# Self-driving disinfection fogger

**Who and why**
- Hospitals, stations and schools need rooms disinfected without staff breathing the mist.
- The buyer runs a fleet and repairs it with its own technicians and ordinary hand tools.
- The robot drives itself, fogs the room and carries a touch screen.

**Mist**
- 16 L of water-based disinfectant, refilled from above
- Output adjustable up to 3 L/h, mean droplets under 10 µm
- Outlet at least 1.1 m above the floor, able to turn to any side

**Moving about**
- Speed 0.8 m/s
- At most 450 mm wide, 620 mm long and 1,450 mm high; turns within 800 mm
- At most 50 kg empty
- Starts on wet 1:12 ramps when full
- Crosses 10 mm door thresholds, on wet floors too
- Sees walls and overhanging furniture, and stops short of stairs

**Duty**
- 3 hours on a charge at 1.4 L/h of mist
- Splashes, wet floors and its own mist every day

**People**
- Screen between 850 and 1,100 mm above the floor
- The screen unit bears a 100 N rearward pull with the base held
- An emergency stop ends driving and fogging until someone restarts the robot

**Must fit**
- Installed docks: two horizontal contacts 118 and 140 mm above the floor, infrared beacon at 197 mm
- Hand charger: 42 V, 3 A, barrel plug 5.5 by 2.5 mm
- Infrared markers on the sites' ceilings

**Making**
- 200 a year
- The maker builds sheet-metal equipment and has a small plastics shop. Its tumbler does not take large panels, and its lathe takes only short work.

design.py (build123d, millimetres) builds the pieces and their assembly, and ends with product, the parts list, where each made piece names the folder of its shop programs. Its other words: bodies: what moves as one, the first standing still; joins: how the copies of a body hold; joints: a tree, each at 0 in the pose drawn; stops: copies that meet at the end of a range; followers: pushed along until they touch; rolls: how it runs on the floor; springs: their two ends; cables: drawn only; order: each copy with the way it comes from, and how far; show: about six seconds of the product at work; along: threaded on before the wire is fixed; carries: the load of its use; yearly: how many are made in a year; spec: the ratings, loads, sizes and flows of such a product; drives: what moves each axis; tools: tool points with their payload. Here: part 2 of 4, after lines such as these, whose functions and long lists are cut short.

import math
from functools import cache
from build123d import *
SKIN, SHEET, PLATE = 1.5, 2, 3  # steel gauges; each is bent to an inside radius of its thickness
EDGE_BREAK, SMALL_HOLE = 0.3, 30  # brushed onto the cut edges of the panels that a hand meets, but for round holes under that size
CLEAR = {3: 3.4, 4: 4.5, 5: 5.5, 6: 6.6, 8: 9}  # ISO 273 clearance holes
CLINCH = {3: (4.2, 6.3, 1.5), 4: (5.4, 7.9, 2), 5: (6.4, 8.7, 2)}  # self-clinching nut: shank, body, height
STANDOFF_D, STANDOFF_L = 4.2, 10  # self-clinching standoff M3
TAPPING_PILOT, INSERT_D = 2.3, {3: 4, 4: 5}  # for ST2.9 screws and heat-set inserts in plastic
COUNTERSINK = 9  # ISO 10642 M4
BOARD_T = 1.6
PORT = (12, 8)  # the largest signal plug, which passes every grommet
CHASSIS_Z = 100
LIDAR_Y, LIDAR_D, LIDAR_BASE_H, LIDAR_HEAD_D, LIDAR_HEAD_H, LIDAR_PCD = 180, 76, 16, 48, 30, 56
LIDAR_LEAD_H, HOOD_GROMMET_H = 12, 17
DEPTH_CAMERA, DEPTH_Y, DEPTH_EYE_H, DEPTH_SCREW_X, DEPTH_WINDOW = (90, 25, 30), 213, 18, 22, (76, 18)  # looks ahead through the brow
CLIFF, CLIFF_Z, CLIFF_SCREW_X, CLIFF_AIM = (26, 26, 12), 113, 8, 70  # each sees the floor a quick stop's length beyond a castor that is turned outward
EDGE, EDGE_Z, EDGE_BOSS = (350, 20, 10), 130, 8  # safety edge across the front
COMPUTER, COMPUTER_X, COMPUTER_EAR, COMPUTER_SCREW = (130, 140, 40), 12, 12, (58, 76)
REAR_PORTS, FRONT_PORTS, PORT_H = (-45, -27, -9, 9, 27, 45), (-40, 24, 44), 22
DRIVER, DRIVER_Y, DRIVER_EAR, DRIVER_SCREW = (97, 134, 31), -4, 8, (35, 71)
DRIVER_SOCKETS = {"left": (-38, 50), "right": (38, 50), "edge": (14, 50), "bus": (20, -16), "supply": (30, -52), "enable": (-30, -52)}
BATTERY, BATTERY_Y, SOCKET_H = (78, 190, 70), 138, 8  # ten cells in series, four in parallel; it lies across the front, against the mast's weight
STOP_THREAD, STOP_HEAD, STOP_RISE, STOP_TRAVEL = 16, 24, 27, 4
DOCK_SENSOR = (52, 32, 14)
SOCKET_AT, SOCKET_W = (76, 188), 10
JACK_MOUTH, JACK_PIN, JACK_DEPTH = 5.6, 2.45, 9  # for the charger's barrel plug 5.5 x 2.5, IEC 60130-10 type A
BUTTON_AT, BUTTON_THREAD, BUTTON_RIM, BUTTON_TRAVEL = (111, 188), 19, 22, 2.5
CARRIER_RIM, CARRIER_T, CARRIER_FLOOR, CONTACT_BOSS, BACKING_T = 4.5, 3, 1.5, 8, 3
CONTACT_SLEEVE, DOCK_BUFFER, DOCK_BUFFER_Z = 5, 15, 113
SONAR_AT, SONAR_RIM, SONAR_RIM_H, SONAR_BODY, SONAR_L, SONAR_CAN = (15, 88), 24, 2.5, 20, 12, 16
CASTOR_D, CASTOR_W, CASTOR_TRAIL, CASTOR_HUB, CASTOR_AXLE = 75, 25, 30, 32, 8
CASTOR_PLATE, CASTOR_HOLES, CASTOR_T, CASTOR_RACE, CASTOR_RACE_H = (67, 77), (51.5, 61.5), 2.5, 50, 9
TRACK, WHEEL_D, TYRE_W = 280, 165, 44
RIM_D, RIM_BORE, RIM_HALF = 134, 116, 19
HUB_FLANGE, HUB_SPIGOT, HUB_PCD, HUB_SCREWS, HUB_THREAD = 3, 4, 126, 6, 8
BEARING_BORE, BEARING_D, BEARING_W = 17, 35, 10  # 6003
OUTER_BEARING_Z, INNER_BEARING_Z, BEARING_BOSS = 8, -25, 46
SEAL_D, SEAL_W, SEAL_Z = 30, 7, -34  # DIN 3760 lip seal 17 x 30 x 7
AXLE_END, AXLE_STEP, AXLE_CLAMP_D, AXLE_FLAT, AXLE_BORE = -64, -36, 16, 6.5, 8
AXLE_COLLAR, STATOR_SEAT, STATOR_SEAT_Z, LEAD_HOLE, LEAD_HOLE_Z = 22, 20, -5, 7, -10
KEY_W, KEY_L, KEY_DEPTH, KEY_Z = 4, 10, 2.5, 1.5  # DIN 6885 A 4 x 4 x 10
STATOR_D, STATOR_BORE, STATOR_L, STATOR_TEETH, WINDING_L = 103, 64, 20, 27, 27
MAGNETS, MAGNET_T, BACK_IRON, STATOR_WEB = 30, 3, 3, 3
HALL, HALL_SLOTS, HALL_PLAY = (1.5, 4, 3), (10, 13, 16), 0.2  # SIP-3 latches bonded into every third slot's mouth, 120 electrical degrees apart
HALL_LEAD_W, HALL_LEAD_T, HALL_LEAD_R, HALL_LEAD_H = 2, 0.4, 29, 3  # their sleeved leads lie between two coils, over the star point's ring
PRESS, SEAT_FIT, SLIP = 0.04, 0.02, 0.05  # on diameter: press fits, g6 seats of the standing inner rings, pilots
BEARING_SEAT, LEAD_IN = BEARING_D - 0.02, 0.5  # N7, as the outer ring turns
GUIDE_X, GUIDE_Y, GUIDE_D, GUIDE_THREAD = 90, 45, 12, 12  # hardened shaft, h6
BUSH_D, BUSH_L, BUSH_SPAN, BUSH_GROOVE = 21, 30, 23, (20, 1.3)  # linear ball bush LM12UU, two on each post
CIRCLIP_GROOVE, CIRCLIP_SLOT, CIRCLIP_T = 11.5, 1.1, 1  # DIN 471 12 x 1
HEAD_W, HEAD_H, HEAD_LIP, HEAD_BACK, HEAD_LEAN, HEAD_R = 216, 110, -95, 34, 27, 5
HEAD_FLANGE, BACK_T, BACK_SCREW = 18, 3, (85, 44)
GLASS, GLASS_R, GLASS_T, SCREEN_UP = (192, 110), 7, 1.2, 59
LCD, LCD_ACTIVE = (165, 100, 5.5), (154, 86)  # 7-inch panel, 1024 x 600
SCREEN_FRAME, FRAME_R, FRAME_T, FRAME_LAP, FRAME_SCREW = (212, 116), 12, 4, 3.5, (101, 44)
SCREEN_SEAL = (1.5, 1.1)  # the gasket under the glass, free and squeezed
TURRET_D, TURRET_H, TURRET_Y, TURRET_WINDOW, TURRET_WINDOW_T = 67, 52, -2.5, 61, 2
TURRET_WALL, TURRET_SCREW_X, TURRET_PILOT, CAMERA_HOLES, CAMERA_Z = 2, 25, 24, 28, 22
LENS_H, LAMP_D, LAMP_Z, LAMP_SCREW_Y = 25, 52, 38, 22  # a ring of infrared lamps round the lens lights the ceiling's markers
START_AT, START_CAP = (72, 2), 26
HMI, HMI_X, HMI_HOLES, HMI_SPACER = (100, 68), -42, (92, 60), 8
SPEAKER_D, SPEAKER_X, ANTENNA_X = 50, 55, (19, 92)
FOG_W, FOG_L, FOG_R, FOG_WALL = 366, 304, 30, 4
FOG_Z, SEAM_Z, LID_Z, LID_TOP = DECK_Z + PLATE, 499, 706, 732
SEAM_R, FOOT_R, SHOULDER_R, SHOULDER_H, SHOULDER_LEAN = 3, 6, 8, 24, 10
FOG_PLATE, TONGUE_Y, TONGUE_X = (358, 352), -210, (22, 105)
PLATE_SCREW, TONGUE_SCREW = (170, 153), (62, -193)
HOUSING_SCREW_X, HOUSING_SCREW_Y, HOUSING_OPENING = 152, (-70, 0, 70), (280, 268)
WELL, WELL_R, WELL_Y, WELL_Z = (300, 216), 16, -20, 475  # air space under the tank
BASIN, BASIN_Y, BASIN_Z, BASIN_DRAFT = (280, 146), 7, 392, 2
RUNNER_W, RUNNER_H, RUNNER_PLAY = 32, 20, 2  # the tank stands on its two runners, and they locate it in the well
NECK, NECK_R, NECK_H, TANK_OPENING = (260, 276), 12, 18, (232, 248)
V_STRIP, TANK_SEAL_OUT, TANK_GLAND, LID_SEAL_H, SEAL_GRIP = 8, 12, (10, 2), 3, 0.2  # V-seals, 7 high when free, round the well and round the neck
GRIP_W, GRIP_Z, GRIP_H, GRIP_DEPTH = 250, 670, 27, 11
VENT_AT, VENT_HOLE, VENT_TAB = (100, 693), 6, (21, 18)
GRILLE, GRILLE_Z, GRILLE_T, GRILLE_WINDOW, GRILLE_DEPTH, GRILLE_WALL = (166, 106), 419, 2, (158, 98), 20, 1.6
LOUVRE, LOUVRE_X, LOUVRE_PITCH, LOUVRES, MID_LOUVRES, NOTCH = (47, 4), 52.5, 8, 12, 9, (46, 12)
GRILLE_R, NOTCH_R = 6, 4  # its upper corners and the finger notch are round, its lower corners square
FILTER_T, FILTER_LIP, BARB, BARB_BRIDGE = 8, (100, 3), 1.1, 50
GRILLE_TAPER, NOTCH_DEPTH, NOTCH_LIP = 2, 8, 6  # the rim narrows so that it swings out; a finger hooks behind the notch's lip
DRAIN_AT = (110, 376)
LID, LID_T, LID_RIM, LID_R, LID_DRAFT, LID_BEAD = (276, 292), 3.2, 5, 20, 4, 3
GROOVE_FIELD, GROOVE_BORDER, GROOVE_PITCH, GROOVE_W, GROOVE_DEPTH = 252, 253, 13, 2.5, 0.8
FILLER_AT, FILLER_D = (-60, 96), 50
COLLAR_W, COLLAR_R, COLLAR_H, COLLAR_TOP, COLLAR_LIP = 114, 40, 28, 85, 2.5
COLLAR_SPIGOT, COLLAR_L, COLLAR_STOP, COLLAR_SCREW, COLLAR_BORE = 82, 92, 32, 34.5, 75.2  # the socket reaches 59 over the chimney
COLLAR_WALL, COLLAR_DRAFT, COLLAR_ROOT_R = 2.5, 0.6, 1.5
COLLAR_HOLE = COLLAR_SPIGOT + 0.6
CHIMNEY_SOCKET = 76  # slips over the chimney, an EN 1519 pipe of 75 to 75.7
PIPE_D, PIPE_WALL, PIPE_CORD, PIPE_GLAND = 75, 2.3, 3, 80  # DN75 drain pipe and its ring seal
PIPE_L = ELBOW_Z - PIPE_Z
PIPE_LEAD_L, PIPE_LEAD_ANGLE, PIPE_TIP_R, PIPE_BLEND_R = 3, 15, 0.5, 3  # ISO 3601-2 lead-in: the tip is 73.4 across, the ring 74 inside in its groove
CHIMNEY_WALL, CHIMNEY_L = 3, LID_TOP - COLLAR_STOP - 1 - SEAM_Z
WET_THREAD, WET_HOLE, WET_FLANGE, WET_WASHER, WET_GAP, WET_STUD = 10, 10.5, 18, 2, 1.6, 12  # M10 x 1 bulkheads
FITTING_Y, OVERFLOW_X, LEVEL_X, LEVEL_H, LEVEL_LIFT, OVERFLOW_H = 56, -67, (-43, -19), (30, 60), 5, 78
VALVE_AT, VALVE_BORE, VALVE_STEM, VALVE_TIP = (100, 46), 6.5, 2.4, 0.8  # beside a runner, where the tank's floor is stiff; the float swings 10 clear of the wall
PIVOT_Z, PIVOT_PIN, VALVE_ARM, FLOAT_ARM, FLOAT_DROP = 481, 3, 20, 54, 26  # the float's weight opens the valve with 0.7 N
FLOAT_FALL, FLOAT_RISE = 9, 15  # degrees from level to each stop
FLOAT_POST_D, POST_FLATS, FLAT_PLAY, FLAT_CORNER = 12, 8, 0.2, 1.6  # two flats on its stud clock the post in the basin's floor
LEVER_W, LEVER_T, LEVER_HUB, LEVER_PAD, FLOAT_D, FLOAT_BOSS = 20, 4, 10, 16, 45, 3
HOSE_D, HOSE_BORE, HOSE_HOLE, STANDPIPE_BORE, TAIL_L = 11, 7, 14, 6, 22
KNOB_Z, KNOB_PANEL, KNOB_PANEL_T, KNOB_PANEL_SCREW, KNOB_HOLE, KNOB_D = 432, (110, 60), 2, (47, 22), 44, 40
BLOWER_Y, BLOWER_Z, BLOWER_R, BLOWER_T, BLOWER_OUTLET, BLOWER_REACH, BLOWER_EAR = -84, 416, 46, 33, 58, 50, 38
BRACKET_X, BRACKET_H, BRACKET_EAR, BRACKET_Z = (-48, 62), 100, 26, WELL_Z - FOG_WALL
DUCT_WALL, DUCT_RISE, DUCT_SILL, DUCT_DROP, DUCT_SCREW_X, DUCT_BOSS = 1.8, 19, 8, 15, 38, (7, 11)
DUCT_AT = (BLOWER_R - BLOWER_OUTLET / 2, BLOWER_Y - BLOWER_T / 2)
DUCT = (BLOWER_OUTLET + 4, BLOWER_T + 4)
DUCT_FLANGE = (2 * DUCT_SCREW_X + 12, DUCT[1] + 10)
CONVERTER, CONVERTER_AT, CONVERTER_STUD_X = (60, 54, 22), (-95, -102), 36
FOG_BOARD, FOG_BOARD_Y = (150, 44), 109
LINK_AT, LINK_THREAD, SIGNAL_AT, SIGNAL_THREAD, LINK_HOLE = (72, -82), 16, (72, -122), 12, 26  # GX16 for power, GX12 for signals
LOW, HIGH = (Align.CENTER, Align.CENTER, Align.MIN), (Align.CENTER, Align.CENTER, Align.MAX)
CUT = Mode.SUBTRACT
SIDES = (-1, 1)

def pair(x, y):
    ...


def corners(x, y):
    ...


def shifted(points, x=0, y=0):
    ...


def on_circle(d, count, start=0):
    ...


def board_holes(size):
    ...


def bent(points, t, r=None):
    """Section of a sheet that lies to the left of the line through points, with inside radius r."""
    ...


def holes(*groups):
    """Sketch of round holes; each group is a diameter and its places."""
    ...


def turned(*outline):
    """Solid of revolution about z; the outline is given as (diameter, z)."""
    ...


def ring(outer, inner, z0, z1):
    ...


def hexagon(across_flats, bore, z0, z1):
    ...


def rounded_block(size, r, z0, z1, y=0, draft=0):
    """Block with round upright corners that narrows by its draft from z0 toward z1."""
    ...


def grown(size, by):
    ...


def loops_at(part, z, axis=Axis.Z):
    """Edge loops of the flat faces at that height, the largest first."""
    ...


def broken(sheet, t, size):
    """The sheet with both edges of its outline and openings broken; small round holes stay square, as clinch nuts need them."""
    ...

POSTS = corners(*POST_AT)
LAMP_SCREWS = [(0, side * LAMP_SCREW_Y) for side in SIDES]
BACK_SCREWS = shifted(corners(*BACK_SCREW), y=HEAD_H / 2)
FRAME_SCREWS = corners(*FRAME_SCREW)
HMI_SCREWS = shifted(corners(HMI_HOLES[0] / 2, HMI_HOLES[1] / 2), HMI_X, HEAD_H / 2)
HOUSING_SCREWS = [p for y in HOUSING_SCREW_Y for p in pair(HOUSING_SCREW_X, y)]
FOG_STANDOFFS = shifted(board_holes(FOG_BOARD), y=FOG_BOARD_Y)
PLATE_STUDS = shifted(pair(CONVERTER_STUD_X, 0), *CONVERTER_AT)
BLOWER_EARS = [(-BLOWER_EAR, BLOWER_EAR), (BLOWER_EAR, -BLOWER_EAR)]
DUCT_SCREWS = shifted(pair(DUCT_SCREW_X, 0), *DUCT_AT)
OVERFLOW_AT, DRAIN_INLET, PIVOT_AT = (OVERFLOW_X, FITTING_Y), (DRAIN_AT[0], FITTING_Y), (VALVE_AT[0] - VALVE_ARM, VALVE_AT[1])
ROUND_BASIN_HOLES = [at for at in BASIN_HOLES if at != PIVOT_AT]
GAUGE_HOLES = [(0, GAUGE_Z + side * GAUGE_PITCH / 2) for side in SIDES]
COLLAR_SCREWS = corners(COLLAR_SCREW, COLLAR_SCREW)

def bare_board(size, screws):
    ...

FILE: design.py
def make_screen_frame():
    """Its lip presses the glass onto the gasket."""
    seat = SCREEN_SEAL[1] + GLASS_T
    with BuildPart() as frame:
        add(rounded_block(SCREEN_FRAME, FRAME_R, 0, FRAME_T))
        add(rounded_block(grown(GLASS, 0.15), GLASS_R + 0.15, 0, seat), mode=CUT)
        add(rounded_block(grown(GLASS, -FRAME_LAP), GLASS_R - FRAME_LAP, 0, FRAME_T), mode=CUT)
        extrude(holes((CLEAR[3], FRAME_SCREWS)), FRAME_T, mode=CUT)
    return frame.part


def make_head_back():
    """Plastic, so that the antennas behind it can work."""
    with BuildPart() as back:
        with BuildSketch() as outline:
            with Locations((0, HEAD_H / 2)):
                Rectangle(HEAD_W, HEAD_H)
            fillet(outline.vertices().group_by(Axis.Y)[0], HEAD_R + SKIN)
            sound = shifted([(0, 0), *on_circle(16, 6), *on_circle(32, 12)], SPEAKER_X, HEAD_H / 2)
            add(holes((CLEAR[3], BACK_SCREWS + HMI_SCREWS), (4, sound)), mode=CUT)
        extrude(amount=BACK_T)
    return back.part


def make_turret():
    bore, ledge, seat, pilot = TURRET_D - 2 * TURRET_WALL, TURRET_WINDOW - 4, TURRET_H - TURRET_WINDOW_T, TURRET_PILOT - 0.5
    posts = corners(CAMERA_HOLES / 2, CAMERA_HOLES / 2)
    with BuildPart() as turret:
        add(turned((18, -SKIN), (pilot, -SKIN), (pilot, 0), (TURRET_D, 0), (TURRET_D, TURRET_H - 0.6), (TURRET_D - 1.2, TURRET_H),
                   (TURRET_WINDOW, TURRET_H), (TURRET_WINDOW, seat), (ledge, seat), (ledge, seat - 1), (bore, seat - 4), (bore, TURRET_WALL), (18, TURRET_WALL)))
        extrude(holes((8, pair(TURRET_SCREW_X, 0))), 12)
        extrude(holes((5.5, posts)), CAMERA_Z)
        extrude(holes((5.5, LAMP_SCREWS)), LAMP_Z)
        extrude(holes((TAPPING_PILOT, pair(TURRET_SCREW_X, 0))), 10, mode=CUT)
        extrude(Plane.XY.offset(CAMERA_Z) * holes((1.7, posts)), -7, mode=CUT)
        extrude(Plane.XY.offset(LAMP_Z) * holes((1.7, LAMP_SCREWS)), -7, mode=CUT)
    return turret.part


def make_turret_window():
    with BuildPart() as window:
        Cylinder(TURRET_WINDOW / 2 - 0.15, TURRET_WINDOW_T, align=LOW)
    return window.part


# ================================================================ fogger
def make_fogger_plate(edge=EDGE_BREAK):
    with BuildPart() as plate:
        with BuildSketch() as outline:
            RectangleRounded(*FOG_PLATE, 10)
            with Locations(*pair(sum(TONGUE_X) / 2, TONGUE_Y / 2)):
                RectangleRounded(TONGUE_X[1] - TONGUE_X[0], -TONGUE_Y, 6)
            add(holes((CLEAR[5], corners(*PLATE_SCREW) + pair(*TONGUE_SCREW)), (4, PLATE_STUDS),
                      (STANDOFF_D, FOG_STANDOFFS), (LINK_THREAD + 0.2, [LINK_AT]), (SIGNAL_THREAD + 0.2, [SIGNAL_AT]),
                      (HOSE_HOLE, [OVERFLOW_AT]), (12, POSTS)), mode=CUT)
        extrude(amount=PLATE)
        with Locations(*HOUSING_SCREWS):
            add(turned((0, 0), (COUNTERSINK, 0), (CLEAR[4], (COUNTERSINK - CLEAR[4]) / 2), (CLEAR[4], PLATE), (0, PLATE)), mode=CUT)
    return broken(plate.part, PLATE, edge)


def seal_line(out=0):
    """The middle of the tank's seal, or a line that far outside it."""
    with BuildSketch() as line:
        with Locations((0, WELL_Y)):
            RectangleRounded(*grown(WELL, TANK_SEAL_OUT + out), WELL_R + TANK_SEAL_OUT + out)
    return line.sketch


def post_hole():
    """The hole with two flats that clocks the float post."""
    with BuildSketch() as hole:
        with Locations(PIVOT_AT):
            Circle(WET_HOLE / 2)
            Rectangle(2 * WET_HOLE, POST_FLATS + FLAT_PLAY, mode=Mode.INTERSECT)
        fillet([v for v in hole.vertices() if abs(v.Y - PIVOT_AT[1]) > 1], FLAT_CORNER)
    return hole.sketch


def housing_form(inset=0):
    """The closed rotomoulding, or with inset the room inside it; z = 0 is its underside."""
    top, well, basin = SEAM_Z - FOG_Z - inset, WELL_Z - FOG_Z - inset, BASIN_Z - FOG_Z - inset
    with BuildPart() as form:
        add(rounded_block(grown((FOG_W, FOG_L), -inset), FOG_R - inset, inset, top))
        add(rounded_block(grown(WELL, inset), WELL_R + inset, top, well, WELL_Y, BASIN_DRAFT), mode=CUT)
        add(rounded_block(grown(BASIN, inset), 12 + inset, well, basin, BASIN_Y, BASIN_DRAFT), mode=CUT)
        tops, wells = loops_at(form.part, top), loops_at(form.part, well)
        for loop, r in ((loops_at(form.part, inset)[0], FOOT_R - inset), (tops[0], SEAM_R - inset), (tops[1], SEAM_R - inset),
                        (wells[0], 3 + inset), (wells[1], 3 - inset), (loops_at(form.part, basin)[0], 6 + inset)):
            if r > 0:
                fillet(loop.edges(), r)
    return form.part


def make_fogger_housing():
    rear = Plane((0, -FOG_L / 2, -FOG_Z), x_dir=(1, 0, 0), z_dir=(0, -1, 0))  # heights count from the floor
    with BuildPart() as housing:
        add(housing_form())
        add(housing_form(FOG_WALL), mode=CUT)
        with BuildSketch():
            RectangleRounded(*HOUSING_OPENING, 10)
            add(holes((INSERT_D[4], HOUSING_SCREWS)))
        extrude(amount=FOG_WALL + 1, mode=CUT)
        extrude(Plane.XY.offset(SEAM_Z - FOG_Z) * (seal_line(TANK_GLAND[0] / 2) - seal_line(-TANK_GLAND[0] / 2)), -TANK_GLAND[1], mode=CUT)
        extrude(Plane.XY.offset(BASIN_Z - FOG_Z) * holes((WET_HOLE, ROUND_BASIN_HOLES)), -FOG_WALL, mode=CUT)
        extrude(Plane.XY.offset(BASIN_Z - FOG_Z) * post_hole(), -FOG_WALL, mode=CUT)
        with BuildSketch(Plane.XY.offset(WELL_Z - FOG_Z)):
            with Locations(DUCT_AT):
                RectangleRounded(*grown(DUCT, 0.5), 4)
            add(holes((CLEAR[3], DUCT_SCREWS)))
        extrude(amount=-FOG_WALL - 1, mode=CUT)
        with BuildSketch(rear):
            with Locations((0, GRILLE_Z)):
                RectangleRounded(*GRILLE_WINDOW, 4)
            add(holes((WET_HOLE, [DRAIN_AT])))
        extrude(amount=-FOG_WALL, mode=CUT)
        knob = holes((KNOB_HOLE, [(0, KNOB_Z)]), (INSERT_D[3], shifted(corners(*KNOB_PANEL_SCREW), y=KNOB_Z)))
        extrude(rear.offset(-FOG_L) * knob, FOG_WALL, mode=CUT)
    return housing.part


def tank_body(inset):
    """Upright walls; toward the top the sides curve in."""
    (wide, deep), r = grown((FOG_W, FOG_L), -inset), FOG_R - inset
    knee, top = LID_Z - SEAM_Z - SHOULDER_H - inset / 3, LID_Z - SEAM_Z - inset
    flat = wide - 2 * (r + SHOULDER_LEAN + 2)
    with BuildPart() as body:
        for rise in (0, (top - knee) / 2, top - knee):
            with BuildSketch(Plane.XY.offset(knee + rise)):
                RectangleRounded(wide - 2 * SHOULDER_LEAN * (rise / SHOULDER_H) ** 2, deep, r)
        loft()
        Box(flat, 2 * deep, 2 * top, align=LOW, mode=CUT)
        with Locations((0, 0, knee)):
            Box(flat, deep, top - knee, align=LOW)
        add(rounded_block((wide, deep), r, inset, knee))
    return body.part


def tank_form(inset=0):
    """The closed rotomoulding, or with inset the room inside it; z = 0 stands on the housing."""
    top, back, sole = LID_Z - SEAM_Z - inset, inset - FOG_L / 2, inset - RUNNER_H
    grip = Plane((0, back, GRIP_Z - SEAM_Z), x_dir=(1, 0, 0), z_dir=(0, -1, 0))
    runner = rounded_block(grown((RUNNER_W, WELL[1] - 2 * RUNNER_PLAY), -inset), WELL_R - RUNNER_PLAY - inset, inset, sole, WELL_Y)
    with BuildPart() as form:
        add(tank_body(inset))
        add(rounded_block(grown(NECK, -inset), NECK_R - inset, top, top + NECK_H))
        with Locations(*pair((WELL[0] - RUNNER_W) / 2 - RUNNER_PLAY, 0)):
            add(runner)
        add(grip * rounded_block(grown((GRIP_W, GRIP_H), inset), 8 + inset, 0, -GRIP_DEPTH, draft=5), mode=CUT)
        tops, feet = loops_at(form.part, top), loops_at(form.part, inset)
        for loop, r in ((tops[0], SHOULDER_R - inset), (tops[1], 1 + inset), (loops_at(form.part, top + NECK_H)[0], 6 - inset),
                        (feet[0], SEAM_R - inset), *[(root, 1 + inset) for root in feet[1:]], *[(edge, 6 - inset) for edge in loops_at(form.part, sole)],
                        (loops_at(form.part, back, Axis.Y)[1], 3 - inset), (loops_at(form.part, back + GRIP_DEPTH, Axis.Y)[0], 2 + inset)):
            if r > 0:
                fillet(loop.edges(), r)
    return form.part


def make_tank():
    rear = Plane((0, -FOG_L / 2, -SEAM_Z), x_dir=(1, 0, 0), z_dir=(0, -1, 0))  # heights count from the floor
    with BuildPart() as tank:
        add(tank_form())
        add(tank_form(FOG_WALL), mode=CUT)
        with BuildSketch(Plane.XY.offset(LID_Z - SEAM_Z + NECK_H)):
            RectangleRounded(*TANK_OPENING, 10)
        extrude(amount=-FOG_WALL - 1, mode=CUT)
        extrude(holes((PIPE_D + 0.1, [(0, 0)]), (WET_HOLE, [VALVE_AT])), FOG_WALL, mode=CUT)
        extrude(rear * holes((VENT_HOLE, [VENT_AT])), -FOG_WALL, mode=CUT)
        extrude(rear.offset(-FOG_L) * holes((WET_HOLE, GAUGE_HOLES)), FOG_WALL, mode=CUT)
    return tank.part


def make_chimney():
    return ring(PIPE_D, PIPE_D - 2 * CHIMNEY_WALL, 0, CHIMNEY_L)


def lid_form(inset=0, rim=LID_RIM):
    """The lid as a solid, or with inset the forming tool under it; z = 0 lies on the tank."""
    flange, top = LID_T - inset, LID_TOP - LID_Z - inset
    with BuildPart() as form:
        add(rounded_block(grown(LID, 30), LID_R, -10, flange))
        add(rounded_block(grown(LID, -inset), LID_R - inset, flange, top, draft=LID_DRAFT))
        fillet(loops_at(form.part, top)[0].edges(), 8 - inset)
        fillet(loops_at(form.part, flange)[1].edges(), 1 + inset)
    return form.part


def lid_grooves():
    """Both ends of each diagonal groove."""
    half, step = GROOVE_FIELD / 2, GROOVE_PITCH * math.sqrt(2)
    count = int(GROOVE_FIELD / step)
    return [((max(-half, c - half), min(half, c + half)), (min(half, c + half), max(-half, c - half))) for c in (k * step for k in range(-count, count + 1))]


def make_lid():
    top = Plane.XY.offset(LID_TOP - LID_Z)
    with BuildPart() as lid:
        add(lid_form())
        add(lid_form(LID_T), mode=CUT)
        add(rounded_block(grown(LID, LID_RIM), LID_R + LID_RIM, -1, LID_TOP), mode=Mode.INTERSECT)
        fillet(loops_at(lid.part, LID_T)[0].edges(), LID_BEAD)
        with BuildSketch(top):
            RectangleRounded(GROOVE_BORDER + GROOVE_W, GROOVE_BORDER + GROOVE_W, GROOVE_W / 2)
            Rectangle(GROOVE_BORDER - GROOVE_W, GROOVE_BORDER - GROOVE_W, mode=CUT)
            for a, b in lid_grooves():
                SlotCenterPoint(((a[0] + b[0]) / 2, (a[1] + b[1]) / 2), b, GROOVE_W)
        extrude(amount=-GROOVE_DEPTH, mode=CUT)
        extrude(top * holes((COLLAR_HOLE, [(0, 0)]), (FILLER_D, [FILLER_AT]), (CLEAR[3], COLLAR_SCREWS)), -LID_T, mode=CUT)
    return lid.part


def collar_skirt(wall):
    with BuildPart() as skirt:
        with BuildSketch(Plane.XY.offset(0 if wall else COLLAR_LIP)):
            RectangleRounded(*grown((COLLAR_W, COLLAR_W), -wall), COLLAR_R - wall)
        with BuildSketch(Plane.XY.offset(COLLAR_H / 2 - wall / 2)):
            RectangleRounded(*grown((COLLAR_W, COLLAR_W), -wall - 4), COLLAR_R + 2 - wall)
        with BuildSketch(Plane.XY.offset(COLLAR_H - wall)):
            RectangleRounded(*grown((COLLAR_TOP, COLLAR_TOP), -wall), COLLAR_TOP / 2 - wall - 0.5)
        loft()
    return skirt.part


def make_collar():
    """A skirt that flows from a rounded square into the pipe, round a tapered socket for chimney and pipe."""
    stop, ledge, taper = -COLLAR_STOP, PIPE_D - 2 * CHIMNEY_WALL, 2 * math.tan(math.radians(COLLAR_DRAFT))
    with BuildPart() as bosses:
        extrude(holes((6, COLLAR_SCREWS)), COLLAR_H, taper=-COLLAR_DRAFT)
        add(collar_skirt(COLLAR_WALL / 2), mode=Mode.INTERSECT)
    with BuildPart() as collar:
        add(collar_skirt(0))
        add(rounded_block((COLLAR_W, COLLAR_W), COLLAR_R, 0, COLLAR_LIP))
        add(collar_skirt(COLLAR_WALL), mode=CUT)
        add(turned((0, -COLLAR_L), (COLLAR_SPIGOT - taper * COLLAR_L, -COLLAR_L), (COLLAR_SPIGOT + taper * (COLLAR_H - 1), COLLAR_H - 1), (0, COLLAR_H - 1)))
        socket = collar.faces().filter_by(GeomType.CONE)[0]
        fillet([e for e in socket.edges() if e.bounding_box().min.Z > 0], COLLAR_ROOT_R)  # where the skirt springs from the socket
        add(bosses.part)
        extrude(holes((TAPPING_PILOT, COLLAR_SCREWS)), 9, mode=CUT)
        low, high = CHIMNEY_SOCKET + taper * (COLLAR_L + stop), COLLAR_BORE + taper * (COLLAR_H - stop)
        add(turned((0, -COLLAR_L), (low + 1, -COLLAR_L), (low, 2 - COLLAR_L), (CHIMNEY_SOCKET, stop), (ledge, stop), (ledge, stop + 3), (COLLAR_BORE, stop + 3),
                   (high, COLLAR_H - 1), (high + 2, COLLAR_H), (0, COLLAR_H)), mode=CUT)
    return collar.part


def make_filler_cap():
    plug = FILLER_D - 0.6
    with BuildPart() as cap:
        add(turned((0, -12), (plug - 2, -12), (plug, -11), (plug, 0), (FILLER_D + 10, 0), (FILLER_D + 10, 1.4), (FILLER_D + 9.2, 2), (plug - 5, 2), (plug - 5, -10), (0, -10)))
        with Locations((0, 0, -10)):  # bar for two fingers
            Box(plug - 4, 4, 12, align=LOW)
    return cap.part


def make_mist_pipe():
    """Its top has a lead-in with rounded edges for the nozzle's seal."""
    bore, tip = PIPE_D - 2 * PIPE_WALL, PIPE_D - 2 * PIPE_LEAD_L * math.tan(math.radians(PIPE_LEAD_ANGLE))
    with BuildPart() as pipe:
        add(turned((bore, 0), (PIPE_D, 0), (PIPE_D, PIPE_L - PIPE_LEAD_L), (tip, PIPE_L), (bore, PIPE_L)))
        fillet(pipe.edges().filter_by(GeomType.CIRCLE).group_by(Axis.Z)[1], PIPE_BLEND_R)
        fillet(loops_at(pipe.part, PIPE_L)[0].edges(), PIPE_TIP_R)
    return pipe.part


def grille_rim(inset):
    """Full size through the housing's wall, and narrower round the filter."""
    (wide, high), r = grown(GRILLE_WINDOW, -0.3 - inset), 4 - inset
    with BuildPart() as rim:
        for z, taper in ((0, 0), (-FOG_WALL, 0), (GRILLE_WALL + FILTER_T - GRILLE_DEPTH, GRILLE_TAPER), (-GRILLE_DEPTH, GRILLE_TAPER)):
            with BuildSketch(Plane.XY.offset(z)):
                RectangleRounded(wide, high - 2 * taper, r)
        loft(ruled=True)
    return rim.part


def make_grille():
    rim = grown(GRILLE_WINDOW, -0.3)
    rows = [(k - (LOUVRES - 1) / 2) * LOUVRE_PITCH for k in range(LOUVRES)]
    notch_y = (GRILLE[1] - NOTCH[1]) / 2
    with BuildPart() as grille:
        add(grille_rim(0))
        with BuildPart(mode=CUT):  # the room inside, less the back of the finger notch
            add(grille_rim(GRILLE_WALL))
            with Locations((0, notch_y - NOTCH_LIP / 2)):
                Box(NOTCH[0] + 2 * GRILLE_WALL, NOTCH[1] + NOTCH_LIP + 2 * GRILLE_WALL, NOTCH_DEPTH + GRILLE_WALL, align=HIGH, mode=CUT)
        with BuildPart(mode=CUT):  # behind the housing's wall the rim roofs the notch, so that no air bypasses the filter
            with Locations((0, notch_y - NOTCH_LIP / 2)):
                Box(NOTCH[0], NOTCH[1] + NOTCH_LIP, NOTCH_DEPTH, align=HIGH)
            add(grille_rim(GRILLE_WALL), mode=Mode.INTERSECT)
            with Locations((0, notch_y)):
                Box(*NOTCH, FOG_WALL - 1, align=HIGH)
        with BuildSketch() as face:
            Rectangle(*GRILLE)
            fillet(face.vertices().group_by(Axis.Y)[-1], GRILLE_R)
            with Locations((0, notch_y)):
                Rectangle(*NOTCH, mode=CUT)
            fillet([v for v in face.vertices() if abs(v.X) < NOTCH[0] / 2 + 1], NOTCH_R)
            with Locations(*[p for y in rows for p in pair(LOUVRE_X, y)], *[(0, y) for y in rows[:MID_LOUVRES]]):
                Rectangle(*LOUVRE, mode=CUT)
        extrude(amount=GRILLE_T)
        with Locations(*[(0, side * (rim[1] / 2 - GRILLE_TAPER - (GRILLE_WALL + FILTER_LIP[1]) / 2), -GRILLE_DEPTH) for side in SIDES]):
            Box(FILTER_LIP[0], FILTER_LIP[1] + GRILLE_WALL, GRILLE_WALL, align=LOW)  # lips hold the filter against the suction
        for side in SIDES:  # a barb on a springy bridge snaps behind the housing's wall; its 45 degree ramp lets go at a pull
            x, catch = side * rim[0] / 2, -FOG_WALL
            with BuildSketch(Plane.XZ):
                Polygon((x, catch), (x + side * BARB, catch - BARB), (x + side * BARB, catch - 2), (x, catch - 7), align=None)
            extrude(amount=6, both=True)
            with Locations((x, 0, 0)):
                Box(4 * GRILLE_WALL, BARB_BRIDGE, 2, align=HIGH, mode=CUT)
    return grille.part


def make_air_filter():
    wide, high = grown(GRILLE_WINDOW, 0.2 - GRILLE_WALL)
    return rounded_block((wide, high - 2 * GRILLE_TAPER), 2.6, 0, FILTER_T)


def make_blower_bracket():
    """Hangs by two ears on the duct's screws, so that blower and duct have one datum."""
    left, right = BRACKET_X
    with BuildPart() as bracket:
        extrude(Plane.YZ.offset(left) * bent([(SHEET, -BRACKET_H), (SHEET, 0), (-BRACKET_EAR, 0)], SHEET), right - left)
        with Locations((DUCT_AT[0], 0)):
            Box(DUCT[0] + 4, 3 * BRACKET_EAR, DUCT_DROP - 1, align=HIGH, mode=CUT)
        extrude(holes((CLEAR[3], shifted(DUCT_SCREWS, y=-BLOWER_Y))), -SHEET, mode=CUT)
        extrude(Plane.XZ * holes((CLINCH[4][0], shifted(BLOWER_EARS, y=BLOWER_Z - BRACKET_Z))), -SHEET, mode=CUT)
    return bracket.part

def make_air_duct():
    """Leads the blower's air into the well. Its hood is shut above and toward the basin, and its screws come from the dry side into blind bosses."""
    roof = DUCT_RISE - DUCT_WALL
    with BuildPart() as duct:
        add(rounded_block(DUCT, 3.5, -DUCT_DROP, DUCT_RISE))
        add(rounded_block(DUCT_FLANGE, 4, 0, 3))
        extrude(holes((DUCT_BOSS[0], pair(DUCT_SCREW_X, 0))), DUCT_BOSS[1])
        add(rounded_block(grown(DUCT, -DUCT_WALL), 0.5, -DUCT_DROP, roof), mode=CUT)
        chamfer(loops_at(duct.part, -DUCT_DROP)[1].edges(), 0.8)  # leads the blower in
        with BuildSketch(Plane.XY.offset(DUCT_SILL)):  # windows to the sides and the rear
            with Locations((0, -2)):
                Rectangle(DUCT[0] + 1, DUCT[1] - 14)
            with Locations((0, -DUCT[1] / 2)):
                Rectangle(DUCT[0] - 10, 3 * DUCT_WALL)
        extrude(amount=roof - DUCT_SILL, mode=CUT)
        extrude(holes((TAPPING_PILOT, pair(DUCT_SCREW_X, 0))), DUCT_BOSS[1] - 1.3, mode=CUT)
    return duct.part


def make_duct_gasket():
    with BuildPart() as gasket:
        with BuildSketch():
            RectangleRounded(*DUCT_FLANGE, 4)
            RectangleRounded(*grown(DUCT, 0.5), 4, mode=CUT)
            add(holes((3, pair(DUCT_SCREW_X, 0))), mode=CUT)
        extrude(amount=WET_WASHER)
    return gasket.part


def make_knob_panel():
    with BuildPart() as panel:
        with BuildSketch():
            RectangleRounded(*KNOB_PANEL, 6)
            add(holes((7.3, [(0, 0)]), (3, [(7.8, 0)]), (CLEAR[3], corners(*KNOB_PANEL_SCREW))), mode=CUT)  # 16 mm potentiometer and its tab
        extrude(amount=KNOB_PANEL_T)
    return panel.part


def make_standpipe():
    return turned((STANDPIPE_BORE, -TAIL_L), (7, -TAIL_L), (8, 2 - TAIL_L), (8, -WET_STUD), (WET_THREAD - 1, -WET_STUD), (WET_THREAD, 0.5 - WET_STUD),
                  (WET_THREAD, WET_GAP), (WET_FLANGE, WET_GAP), (WET_FLANGE, WET_GAP + 4), (12, WET_GAP + 4), (12, OVERFLOW_H), (STANDPIPE_BORE, OVERFLOW_H))


def make_float_post():
    """The flats take the nut's torque, and their ends stand on the basin's floor, so that the washer does not set the pivot's height."""
    pivot = PIVOT_Z - BASIN_Z
    top = pivot + FLOAT_POST_D / 2
    with BuildPart() as post:
        add(turned((0, -WET_STUD), (WET_THREAD - 1, -WET_STUD), (WET_THREAD, 0.5 - WET_STUD), (WET_THREAD, WET_GAP), (WET_FLANGE, WET_GAP), (WET_FLANGE, WET_GAP + 4),
                   (FLOAT_POST_D, WET_GAP + 4), (FLOAT_POST_D, top - LEAD_IN), (FLOAT_POST_D - 2 * LEAD_IN, top), (0, top)))
        with Locations(*[(0, side * (POST_FLATS + WET_THREAD) / 2) for side in SIDES]):
            Box(WET_THREAD, WET_THREAD, WET_STUD, align=HIGH, mode=CUT)
        extrude(Plane.XZ * holes((PIVOT_PIN - 0.1, [(0, pivot)])), FLOAT_POST_D, both=True, mode=CUT)
    return post.part


def lever_web(side, angle):
    """One end of the lever's slot, from below: it lies against the post once the lever has swung that far, and opens out above."""
    r, swing = FLOAT_POST_D / 2, math.radians(angle)
    stop = [(side * (r * math.cos(swing) + t * math.sin(swing)), r * math.sin(swing) - t * math.cos(swing)) for t in (LEVER_HUB + 3, 3)]
    return [*stop, (side * (r + 3), r + 1)]


def make_feed_lever():
    """Rocks on the post: as the float at -x sinks, the pad at +x lifts the tank's poppet. It is level as the poppet seats; the two webs are its stops."""
    r, leg, foot = FLOAT_POST_D / 2, FLOAT_D / 2 + FLOAT_BOSS - FLOAT_ARM, -FLOAT_DROP - 6
    heel, toe = VALVE_ARM - LEVER_PAD / 2, VALVE_ARM + LEVER_PAD / 2
    with BuildPart() as lever:
        with BuildSketch(Plane.XZ):
            Polygon((leg, foot), (leg + LEVER_T, foot), (leg + LEVER_T, -LEVER_HUB - LEVER_T), (leg + 2 * LEVER_T, -LEVER_HUB), (heel, -LEVER_HUB),
                    (toe, -LEVER_T), (toe, 0), (heel, 0), (r, r), (-r, r), (leg, -LEVER_HUB), align=None)
            Circle(CLEAR[3] / 2, mode=CUT)
        extrude(amount=LEVER_W / 2, both=True)
        with BuildSketch(Plane.XZ):
            Polygon(*lever_web(1, FLOAT_RISE), *reversed(lever_web(-1, FLOAT_FALL)), align=None)
        extrude(amount=r + 0.3, both=True, mode=CUT)
        extrude(Plane.YZ.offset(leg) * holes((CLEAR[4], [(0, -FLOAT_DROP)])), LEVER_T, mode=CUT)
    return lever.part


def make_fogger_board():
    return bare_board(FOG_BOARD, board_holes(FOG_BOARD))


# ================================================================ bought: standard parts
def with_socket(screw, across_flats, top, depth):
    with BuildPart() as part:
        add(screw)
        add(hexagon(across_flats, 0, top - depth, top), mode=CUT)
    return part.part


def shank(d, length):
    return [(0, -length), (0.77 * d, -length), (d, 0.12 * d - length), (d, 0)]


@cache
def make_button_screw(d, length):
    """ISO 7380."""
    head, high = 1.9 * d, 0.55 * d
    dome = [(head, 0), (head, 0.15 * high), (0.9 * head, 0.4 * high), (0.68 * head, 0.75 * high), (0.42 * head, high), (0, high)]
    return with_socket(turned(*shank(d, length), *dome), {3: 2, 4: 2.5, 5: 3}[d], high, 0.35 * d)


@cache
def make_cap_screw(d, length):
    """ISO 4762."""
    head, key = {5: (8.5, 4), 6: (10, 5)}[d]
    return with_socket(turned(*shank(d, length), (head, 0), (head, 0.9 * d), (0.9 * head, d), (0, d)), key, d, 0.55 * d)


@cache
def make_pan_screw(d, length, pointed=False):
    """ISO 7045, or with a point a tapping screw."""
    head, high = 1.88 * d, 0.8 * d
    tip = [(0, -length), (0.2 * d, -length), (d, 0.8 * d - length), (d, 0)] if pointed else shank(d, length)
    with BuildPart() as screw:
        add(turned(*tip, (head, 0), (head, 0.5 * high), (0.6 * head, high), (0, high)))
        with Locations((0, 0, high)):
            Box(0.9 * d, 0.2 * d, high, mode=CUT)
            Box(0.2 * d, 0.9 * d, high, mode=CUT)
    return screw.part


def make_castor_bolt():
    """ISO 4017 M8 x 16."""
    with BuildPart() as bolt:
        add(turned(*shank(8, 16), (0, 0)))
        add(hexagon(13, 0, 0, 5.3))
    return bolt.part


def make_flange_bolt():
    """DIN 6921 M5 x 10."""
    with BuildPart() as bolt:
        add(turned(*shank(5, 10), (11.8, 0), (11.8, 1), (8, 1.8), (0, 1.8)))
        add(hexagon(8, 0, 0, 5.4))
    return bolt.part


def make_countersunk_screw():
    """ISO 10642 M4 x 8."""
    return with_socket(turned(*shank(4, 8)[:-1], (4, -2.48), (8.96, 0), (0, 0)), 2.5, 0, 1.8)


@cache
def make_lock_nut(d):
    """ISO 10511."""
    flats, body, high = {4: (7, 3.2, 5), 8: (13, 6.8, 9.2)}[d]
    with BuildPart() as nut:
        add(hexagon(flats, d, 0, body))
        add(turned((d, body), (0.94 * flats, body), (0.8 * flats, high), (d, high)))
    return nut.part


def make_circlip():
    """DIN 471 12 x 1."""
    r, gap, lug = CIRCLIP_GROOVE / 2, 3.3, 3.4
    with BuildPart() as clip:
        with BuildSketch():
            with Locations((0, 0.36)):
                Circle(r + 1.44)
            with Locations((0, -0.6 * r)):
                Rectangle(gap + 2 * lug, r, align=(Align.CENTER, Align.MAX))
            Circle(r + 3.3, mode=Mode.INTERSECT)
            Rectangle(gap, 2 * r, align=(Align.CENTER, Align.MAX), mode=CUT)
            add(holes((CIRCLIP_GROOVE, [(0, 0)]), (1.7, pair((gap + lug) / 2, -6.6))), mode=CUT)
        extrude(amount=CIRCLIP_T)
    return clip.part


@cache
def make_clinch_nut(d):
    stem, body, high = CLINCH[d]
    return turned((d, -0.9), (stem, -0.9), (stem, 0), (body, 0), (body, high), (d, high))


def make_standoff():
    return ring(STANDOFF_D, 3, 0, STANDOFF_L)


def make_insert(d):
    return ring(INSERT_D[d], d, -4, 0)


def make_rod(d, z0, z1):
    return turned((0, z0), (0.8 * d, z0), (d, z0 + 0.1 * d), (d, z1 - 0.1 * d), (0.8 * d, z1), (0, z1))


def make_o_ring(bore, cord):
    with BuildPart() as seal:
        Torus((bore + cord) / 2, cord / 2)
    return seal.part


def make_grommet(hole, bore, panel, lip):
    rim, f = hole + 2 * lip, min(lip, 2)
    return turned((bore, f), (rim - f, f), (rim, f / 2), (rim, 0), (hole, 0), (hole, -panel), (rim, -panel), (rim, -panel - f / 2), (rim - f, -panel - f), (bore, -panel - f))


def make_lead_sleeve():
    return ring(LEAD_HOLE, 5.8, -8, 2)


def make_axle_grommet():
    return turned((5.6, -6), (AXLE_BORE - 1, -6), (AXLE_BORE, -5), (AXLE_BORE, 0), (12, 0), (12, 2), (5.6, 2))


def make_cable_clip():
    with BuildPart() as clip:
        add(rounded_block((18, 18), 2, 0, 1.5))
        Box(8.4, 8, 9, align=LOW)
        with Locations((0, 0, 2)):
            Box(5.6, 8, 5.6, align=LOW, mode=CUT)
    return clip.part


def make_dock_buffer():
    return turned(*shank(4, 10), (DOCK_BUFFER, 0), (DOCK_BUFFER, DOCK_BUFFER - 1), (DOCK_BUFFER - 2, DOCK_BUFFER), (0, DOCK_BUFFER))


def make_contact_sleeve():
    return ring(CONTACT_SLEEVE, 3.2, 0, BACKING_T + SKIN + CARRIER_FLOOR)


def make_ring_terminal():
    with BuildPart() as terminal:
        add(ring(7, 3.2, 0, 0.8))
        with Locations((6, 0, 0)):
            Box(7, 3.6, 0.8, align=LOW)
        with Locations(Location((13, 0, 2.4), (0, 90, 0))):
            Cylinder(2.3, 10)
    return terminal.part


def make_bearing_inner_ring():
    return turned((BEARING_BORE + 0.6, 0), (22.8, 0), (22.8, BEARING_W), (BEARING_BORE + 0.6, BEARING_W), (BEARING_BORE, BEARING_W - 0.3), (BEARING_BORE, 0.3))


def make_bearing_outer_ring():
    return turned((23.2, 0), (BEARING_D - 0.6, 0), (BEARING_D, 0.3), (BEARING_D, BEARING_W - 0.3), (BEARING_D - 0.6, BEARING_W), (23.2, BEARING_W))


def make_lip_seal():
    return turned((BEARING_BORE + 3, 0), (SEAL_D, 0), (SEAL_D, SEAL_W), (SEAL_D - 3, SEAL_W), (SEAL_D - 3, 1.5), (BEARING_BORE + 4, 1.5),
                  (BEARING_BORE + 4, 6), (BEARING_BORE + 2, 6), (BEARING_BORE, 5))


def make_key():
    with BuildPart() as key:
        with BuildSketch():
            SlotOverall(KEY_L, KEY_W)
        extrude(amount=KEY_W)
    return key.part


def make_bush():
    (root, slot), seal = BUSH_GROOVE, 17.4
    groove = (BUSH_L - BUSH_SPAN) / 2
    half = [(GUIDE_D + 0.04, 0.6), (seal, 0.6), (seal, 0), (BUSH_D - 0.8, 0), (BUSH_D, 0.4), (BUSH_D, groove), (root, groove), (root, groove + slot), (BUSH_D, groove + slot)]
    return turned(*half, *[(d, BUSH_L - z) for d, z in reversed(half)])


# ---------------------------------------------------------------- bought: motor kit, tyre, castor
def hall_places(r, z):
    return [Rotation(0, 0, slot * 360 / STATOR_TEETH) * Location((r, 0, z)) for slot in HALL_SLOTS]


@cache
def make_stator():
    """Laminations on a web and hub, with a keyway at +x and a notch at the air gap for each Hall sensor."""
    web = STATOR_WEB / 2
    with BuildPart() as stator:
        with BuildSketch():
            Circle(STATOR_D / 2)
            Circle(STATOR_BORE / 2, mode=CUT)
            with PolarLocations(1, STATOR_TEETH):
                root, tip = STATOR_BORE / 2 + 4, STATOR_D / 2 - 3
                Polygon((root, -1.8), (tip, -3.2), (tip, -1), (tip + 4, -1), (tip + 4, 1), (tip, 1), (tip, 3.2), (root, 1.8), align=None, mode=CUT)
        extrude(amount=STATOR_L / 2, both=True)
        add(turned((STATOR_SEAT + 1, STATOR_SEAT_Z), (30, STATOR_SEAT_Z), (30, -web), (STATOR_BORE + 1, -web), (STATOR_BORE + 1, web), (30, web),
                   (30, OUTER_BEARING_Z - 1), (STATOR_SEAT, OUTER_BEARING_Z - 1), (STATOR_SEAT, STATOR_SEAT_Z + LEAD_IN)))
        Box(STATOR_SEAT / 2 + KEY_W - KEY_DEPTH + 0.3, KEY_W, STATOR_L, align=(Align.MIN, Align.CENTER, Align.CENTER), mode=CUT)
        with Locations(*hall_places(STATOR_D / 2, -STATOR_L / 2)):
            Box(2 * HALL[0], *grown(HALL[1:], HALL_PLAY / 2), align=(Align.MAX, Align.CENTER, Align.MIN), mode=CUT)
    return stator.part


def make_winding():
    """One coil round each tooth, joined by the star point's ring."""
    r = (STATOR_BORE + STATOR_D) / 4 + 1.5
    with BuildPart() as coil:
        with BuildSketch(Plane.YZ.offset(r)):
            RectangleRounded(8.4, WINDING_L, 3.5)
            Rectangle(5.6, STATOR_L, mode=CUT)
        extrude(amount=5, both=True)
    with BuildPart() as winding:
        with PolarLocations(0, STATOR_TEETH, 180 / STATOR_TEETH):
            add(coil.part)
        add(ring(2 * r - 8, 2 * r - 14, -STATOR_L / 2 - 2, -STATOR_L / 2))
    return winding.part


def make_sensor_board():
    """On the stator's web, with the encoder's read head; three Hall sensors on bent leads face the magnets across the air gap."""
    r, end = (STATOR_D - HALL[0]) / 2 - HALL_PLAY, (STATOR_WEB - STATOR_L) / 2
    leg, bridge = r + HALL_LEAD_T / 2, end - HALL_LEAD_H
    with BuildPart() as leads:
        extrude(Plane.XZ * bent([(HALL_LEAD_R, -BOARD_T), (HALL_LEAD_R, bridge), (leg, bridge), (leg, end)], HALL_LEAD_T), HALL_LEAD_W / 2, both=True)
    with BuildPart() as board:
        add(ring(STATOR_BORE - 2, 34, -BOARD_T, 0))
        Box(STATOR_BORE, STATOR_BORE, 4, align=(Align.MAX, Align.CENTER, Align.CENTER), mode=Mode.INTERSECT)
        with Locations((-23, 0, 0)):
            Box(8, 12, 10.5, align=HIGH)
        with Locations(*hall_places(0, 0)):
            add(leads.part)
        with Locations(*hall_places(r, end)):
            Box(*HALL, align=LOW)
    return board.part


def make_magnet_ring():
    half, bore = RIM_HALF - HUB_SPIGOT - 0.2, RIM_BORE - 2 * BACK_IRON
    with BuildPart() as rotor:
        add(turned((bore, -half), (RIM_BORE - 1, -half), (RIM_BORE - SLIP, 1 - half), (RIM_BORE - SLIP, half - 1), (RIM_BORE - 1, half), (bore, half)))
        with PolarLocations(bore / 2 - MAGNET_T / 2 + 0.2, MAGNETS):
            Box(MAGNET_T + 0.4, 9.6, STATOR_L)
    return rotor.part


def make_encoder_ring():
    return ring(54, 38, 0, 2)


def make_tyre():
    with BuildPart() as tyre:
        add(ring(WHEEL_D, RIM_D, -TYRE_W / 2, TYRE_W / 2))
        fillet(tyre.edges().filter_by(GeomType.CIRCLE).group_by(SortBy.RADIUS)[-1], 8)
        for z in (-8, 8):
            add(ring(WHEEL_D + 1, WHEEL_D - 4, z - 1.25, z + 1.25), mode=CUT)
    return tyre.part


CASTOR_CROWN, CASTOR_DROP = -CASTOR_T - CASTOR_RACE_H, CASTOR_D / 2 - CHASSIS_Z


def make_castor_plate():
    pin = CASTOR_CROWN - CASTOR_T - 0.2
    with BuildPart() as plate:
        add(rounded_block(CASTOR_PLATE, 6, -CASTOR_T, 0))
        extrude(holes((8.2, corners(CASTOR_HOLES[0] / 2, CASTOR_HOLES[1] / 2))), -CASTOR_T, mode=CUT)
        add(turned((0, -CASTOR_T), (36, -CASTOR_T), (46, -6.8), (10, -6.8), (10, pin), (15, pin), (10, pin - 2.4), (0, pin - 2.4)))  # race and king pin
    return plate.part


def make_castor_fork():
    with BuildPart() as fork:
        x = CASTOR_HUB / 2 + CASTOR_T
        extrude(Plane.YZ * bent([(x, -CHASSIS_Z), (x, CASTOR_CROWN), (-x, CASTOR_CROWN), (-x, -CHASSIS_Z)], CASTOR_T, 4), CASTOR_D, both=True)
        with BuildSketch(Plane.XZ):
            with Locations((-CASTOR_TRAIL, CASTOR_DROP)):
                Circle(1.3 * CASTOR_AXLE)
            with Locations((0, CASTOR_CROWN - CASTOR_RACE_H / 2)):
                Rectangle(CASTOR_RACE, CASTOR_RACE_H)
            Polygon((-CASTOR_RACE / 2, CASTOR_CROWN), (-CASTOR_TRAIL - 10.3, CASTOR_DROP + 1), (7 - CASTOR_TRAIL, CASTOR_DROP - 7.6),
                    (CASTOR_RACE / 2, CASTOR_CROWN - CASTOR_RACE_H), align=None)
        extrude(amount=CASTOR_D, both=True, mode=Mode.INTERSECT)
        add(turned((10.2, CASTOR_CROWN), (CASTOR_RACE, CASTOR_CROWN), (46, -7), (10.2, -7)))
        extrude(holes((10.2, [(0, 0)])), CASTOR_CROWN - CASTOR_T, mode=CUT)
        extrude(Plane.XZ * holes((CASTOR_AXLE, [(-CASTOR_TRAIL, CASTOR_DROP)])), x, both=True, mode=CUT)
    return fork.part


def make_castor_axle():
    half = CASTOR_HUB / 2 + CASTOR_T
    with BuildPart() as axle:
        add(make_rod(CASTOR_AXLE, -half - 6.4, half + 6.4))
        add(hexagon(13, 0, half, half + 5.2))
        add(hexagon(13, 0, -half - 5.2, -half))
    return axle.part


def make_castor_wheel():
    half = [(CASTOR_AXLE + 0.2, CASTOR_HUB / 2 - 0.2), (18, CASTOR_HUB / 2 - 0.2), (18, 7), (50, 7), (52, CASTOR_W / 2), (58, CASTOR_W / 2), (58, 5), (63, 5)]
    return turned(*half, *[(d, -z) for d, z in reversed(half)])


def make_castor_tread():
    with BuildPart() as tread:
        add(ring(CASTOR_D, 58, -CASTOR_W / 2, CASTOR_W / 2))
        fillet(tread.edges().filter_by(GeomType.CIRCLE).group_by(SortBy.RADIUS)[-1], 5)
        add(make_castor_wheel(), mode=CUT)
    return tread.part


# ---------------------------------------------------------------- bought: electrics
def eared_case(size, ears, screws, fins=0):
    """A case on a base plate with fixing holes, and fins on its top."""
    with BuildPart() as case:
        add(rounded_block(size[:2], 3, 0, size[2]))
        add(rounded_block((size[0] + 2 * ears[0], size[1] + 2 * ears[1]), 3, 0, 2))
        extrude(holes((CLEAR[4], screws)), 2, mode=CUT)
        if fins:
            with Locations((0, 0, size[2])), GridLocations(8, 0, fins, 1):
                Box(4, size[1], 5, align=HIGH, mode=CUT)
    return case.part


def make_battery():
    with BuildPart() as battery:
        Box(*BATTERY, align=LOW)
        fillet(battery.edges(), 4)
        Box(8, 16, BATTERY[2] + SOCKET_H, align=LOW)  # XT60 socket
    return battery.part


def make_motor_driver():
    with BuildPart() as driver:
        add(eared_case(DRIVER, (0, DRIVER_EAR), corners(*DRIVER_SCREW)))
        with Locations(*[(x, y, DRIVER[2]) for x, y in DRIVER_SOCKETS.values()]):  # keyed sockets
            Box(12, 22, SOCKET_H, align=LOW)
    return driver.part


def make_computer():
    end = COMPUTER[1] / 2
    with BuildPart() as computer:
        add(eared_case(COMPUTER, (0, COMPUTER_EAR), corners(*COMPUTER_SCREW), 14))
        with Locations(*[(x, -end, PORT_H) for x in REAR_PORTS], *[(x, end, PORT_H) for x in FRONT_PORTS], (-COMPUTER_X, end, LIDAR_LEAD_H)):  # keyed sockets
            Box(PORT[0], 6, PORT[1])
    return computer.part


def make_converter():
    return eared_case(CONVERTER, (11, 0), pair(CONVERTER_STUD_X, 0), 6)


def make_lidar_base():
    with BuildPart() as base:
        add(turned((0, 0), (LIDAR_D, 0), (LIDAR_D, LIDAR_BASE_H - 2), (LIDAR_D - 6, LIDAR_BASE_H), (10.1, LIDAR_BASE_H), (10.1, 4), (0, 4)))
        extrude(holes((3, on_circle(LIDAR_PCD, 3, 90))), 8, mode=CUT)
    return base.part


def make_lidar_head():
    low, top = LIDAR_BASE_H + 0.5, LIDAR_BASE_H + LIDAR_HEAD_H
    with BuildPart() as head:
        add(turned((0, 4), (10, 4), (10, low), (LIDAR_HEAD_D, low), (LIDAR_HEAD_D, top - 2), (LIDAR_HEAD_D - 4, top), (0, top)))
        extrude(Plane.XZ.offset(-LIDAR_HEAD_D / 2) * holes((9, pair(8, (low + top) / 2))), 6, mode=CUT)  # laser and receiver
    return head.part


def make_depth_camera():
    with BuildPart() as camera:
        Box(*DEPTH_CAMERA, align=LOW)
        fillet(camera.edges().filter_by(Axis.Y), 4)
        extrude(Plane.XZ.offset(-DEPTH_CAMERA[1] / 2) * holes((9, [(0, DEPTH_EYE_H), *pair(25, DEPTH_EYE_H)])), 2, mode=CUT)  # projector and two eyes
        extrude(holes((3, pair(DEPTH_SCREW_X, 0))), 7, mode=CUT)
    return camera.part


def make_cliff_sensor():
    """Its slanted face looks down and ahead; the screws lie on y = 0."""
    (wide, high, deep), top, knee = CLIFF, 7, -8
    with BuildPart() as sensor:
        with BuildSketch(Plane.YZ):
            Polygon((top, 0), (top, deep), (knee, deep), (top - high, deep - (high - top + knee) / math.tan(math.radians(CLIFF_AIM))), (top - high, 0), align=None)
        extrude(amount=wide / 2, both=True)
        with Locations(sensor.faces().filter_by(Axis.X, reverse=True).sort_by(Axis.Y)[1].center()):
            with Locations(*[Location((x, 0, 0), (90 - CLIFF_AIM, 0, 0)) for x in (-5, 5)]):
                Cylinder(3, 3, mode=CUT)
        extrude(holes((CLEAR[3], pair(CLIFF_SCREW_X, 0))), deep, mode=CUT)
    return sensor.part


def make_safety_edge():
    """A hollow rubber strip with two contact ribbons; its lead leaves through the boss."""
    long, wide, high = EDGE
    with BuildPart() as edge:
        with BuildSketch(Plane.YZ):
            Ellipse(wide / 2, high)
            Rectangle(wide, high, align=(Align.CENTER, Align.MAX), mode=CUT)
            with Locations((0, high / 2)):
                SlotOverall(wide / 2, high / 2.5, mode=CUT)
        extrude(amount=long / 2, both=True)
        Cylinder(EDGE_BOSS / 2, EDGE_BOSS, align=HIGH)
    return edge.part


def make_dock_sensor():
    with BuildPart() as sensor:
        Box(*DOCK_SENSOR, align=HIGH)
        extrude(holes((8, [(-16, 0), (0, 0), (16, 0)])), -2, mode=CUT)
    return sensor.part


def make_sonar():
    return turned((0, -SONAR_L), (SONAR_CAN - 0.1, -SONAR_L), (SONAR_CAN - 0.1, 0), (0, 0))


def make_charge_socket():
    side = SOCKET_W - 0.2
    with BuildPart() as socket:
        Box(side, side, 16, align=HIGH)
        Box(SOCKET_W + 1, SOCKET_W + 1, 0.8, align=LOW)
        with Locations((0, 0, -SKIN - 0.1)):  # barbs
            Box(SOCKET_W + 0.8, 4, 2, align=HIGH)
        extrude(holes((JACK_MOUTH, [(0, 0)])), JACK_DEPTH, both=True, mode=CUT)
    return socket.part


def make_stop_body():
    with BuildPart() as body:
        add(turned((0, -28), (STOP_THREAD - 1, -28), (STOP_THREAD - 1, -9.5), (STOP_THREAD, -9.5), (STOP_THREAD, 0), (20, 0), (20, 4), (18, 5), (13.2, 5),
                   (13.2, 3 - STOP_TRAVEL), (0, 3 - STOP_TRAVEL)))
        with Locations((0, 0, -28)), GridLocations(6, 6, 2, 2):
            Box(2.8, 0.5, 6, align=HIGH)
    return body.part


def make_stop_head():
    with BuildPart() as head:
        add(turned((0, 3), (13, 3), (13, STOP_RISE - 10), (STOP_HEAD, STOP_RISE - 10), (STOP_HEAD, STOP_RISE), (0, STOP_RISE)))
        fillet(head.edges().group_by(Axis.Z)[-1], 4)
        with BuildSketch(Plane.XY.offset(STOP_RISE)):  # the way to twist it free
            for angle in (0, 120, 240):
                SlotArc(CenterArc((0, 0), 6.5, angle, 80), 1.2)
        extrude(amount=-0.6, mode=CUT)
    return head.part


def make_stop_nut():
    return hexagon(19, STOP_THREAD, -SKIN - 4, -SKIN)


def make_button_body(rim_h):
    with BuildPart() as body:
        add(turned((0, -30), (17, -30), (17, -16), (BUTTON_THREAD, -16), (BUTTON_THREAD, 0), (BUTTON_RIM, 0), (BUTTON_RIM, rim_h - 0.8),
                   (BUTTON_RIM - 1.6, rim_h), (14.7, rim_h), (14.7, -1 - BUTTON_TRAVEL), (0, -1 - BUTTON_TRAVEL)))
        with Locations((0, 0, -30)), GridLocations(4.75, 0, 3, 1):
            Box(0.5, 2.8, 7, align=HIGH)
    return body.part


def make_button_nut():
    return hexagon(BUTTON_RIM, BUTTON_THREAD, -SKIN - 3, -SKIN)


def make_power_button():
    return turned((0, -1), (14.5, -1), (14.5, 2), (13.9, 2.3), (0, 2.3))


def make_start_button():
    with BuildPart() as button:
        with BuildSketch(Plane.XZ):
            with BuildLine():
                Polyline((0, 14), (0, -1), (7.25, -1), (7.25, 8), (START_CAP / 2, 8), (START_CAP / 2, 10))
                TangentArc((0, 14), (START_CAP / 2, 10), tangent=(1, 0))
            make_face()
        revolve(axis=Axis.Z)
    return button.part


def make_touch_glass():
    with BuildPart() as glass:
        add(rounded_block(GLASS, GLASS_R, 0, GLASS_T))
        Box(*LCD_ACTIVE, GLASS_T, align=LOW, mode=CUT)
    return glass.part


def make_display():
    with BuildPart() as display:
        Box(*LCD, align=HIGH)
        Box(*LCD_ACTIVE, GLASS_T, align=LOW)
    return display.part


def make_camera():
    with BuildPart() as camera:
        add(rounded_block((32, 32), 2, 0, BOARD_T))
        extrude(holes((2.4, corners(CAMERA_HOLES / 2, CAMERA_HOLES / 2))), BOARD_T, mode=CUT)
        add(turned((0, 0), (16, 0), (16, 12), (12, 12), (12, 19), (17, 19), (17, LENS_H), (12, LENS_H), (0, LENS_H - 1)))
    return camera.part


def make_camera_lamp():
    with BuildPart() as lamp:
        add(ring(LAMP_D, 19, 0, BOARD_T))
        extrude(holes((2.4, LAMP_SCREWS)), BOARD_T, mode=CUT)
        with Locations(*on_circle(34, 12, 15)):
            add(turned((0, 0), (5, 0), (5, 6.5), (3, 8), (0, 8.5)))
    return lamp.part


def make_lens_baffle():
    """Presses on the window, and keeps the lamps' reflection out of the lens."""
    return ring(19, 14, 0, 4)


def make_interface_board():
    with BuildPart() as board:
        add(rounded_block(HMI, 3, 0, BOARD_T))
        extrude(holes((3.2, corners(HMI_HOLES[0] / 2, HMI_HOLES[1] / 2))), BOARD_T, mode=CUT)
        for at, size in (((-5, 4), (22, 22, 8)), ((-30, 4), (10, 14, 3)), ((20, 4), (12, 14, 3)), ((0, 27), (30, 6, 4)),
                         *[((x, -27), (*PORT, 8)) for x in (-22, 0, 22)], ((42, 4), (7, 24, 8))):
            with Locations(at):  # processor, memory, radio and sockets
                Box(*size, align=LOW)
    return board.part


def make_interface_spacer():
    return hexagon(5.5, 3, 0, HMI_SPACER)


def make_speaker():
    return turned((0, 6), (40, 1), (46, 1), (46, 0), (SPEAKER_D, 0), (SPEAKER_D, 2.5), (26, 9), (26, 16), (0, 16))


def make_antenna():
    return rounded_block((10, 40), 1, 0, 0.6)


def make_link_socket(d):
    return turned((0, -10), (d, -10), (d, -2), (d + 3, -2), (d + 3, 0), (d, 0), (d, 8), (d - 5, 8), (d - 5, 12), (0, 12))


def make_link_nut(d):
    return hexagon({12: 14, 16: 19}[d], d, 0, 3)


def make_link_plug(d):
    return turned((0, -10), (d, -10), (d, -3), (d + 3, -3), (d + 3, -14), (d, -14), (d, -32), (d - 5, -38), (0, -38))


def make_potentiometer():
    with BuildPart() as pot:
        add(turned((0, -8.5), (16.5, -8.5), (16.5, 0), (7, 0), (7, 7), (6.1, 7), (6.1, -1.5), (0, -1.5)))
        with Locations((0, -11, -3)):
            Box(14, 13, 1.4)
        with Locations((7.8, 0, 0.5)):
            Box(0.9, 2.4, 2)
    return pot.part
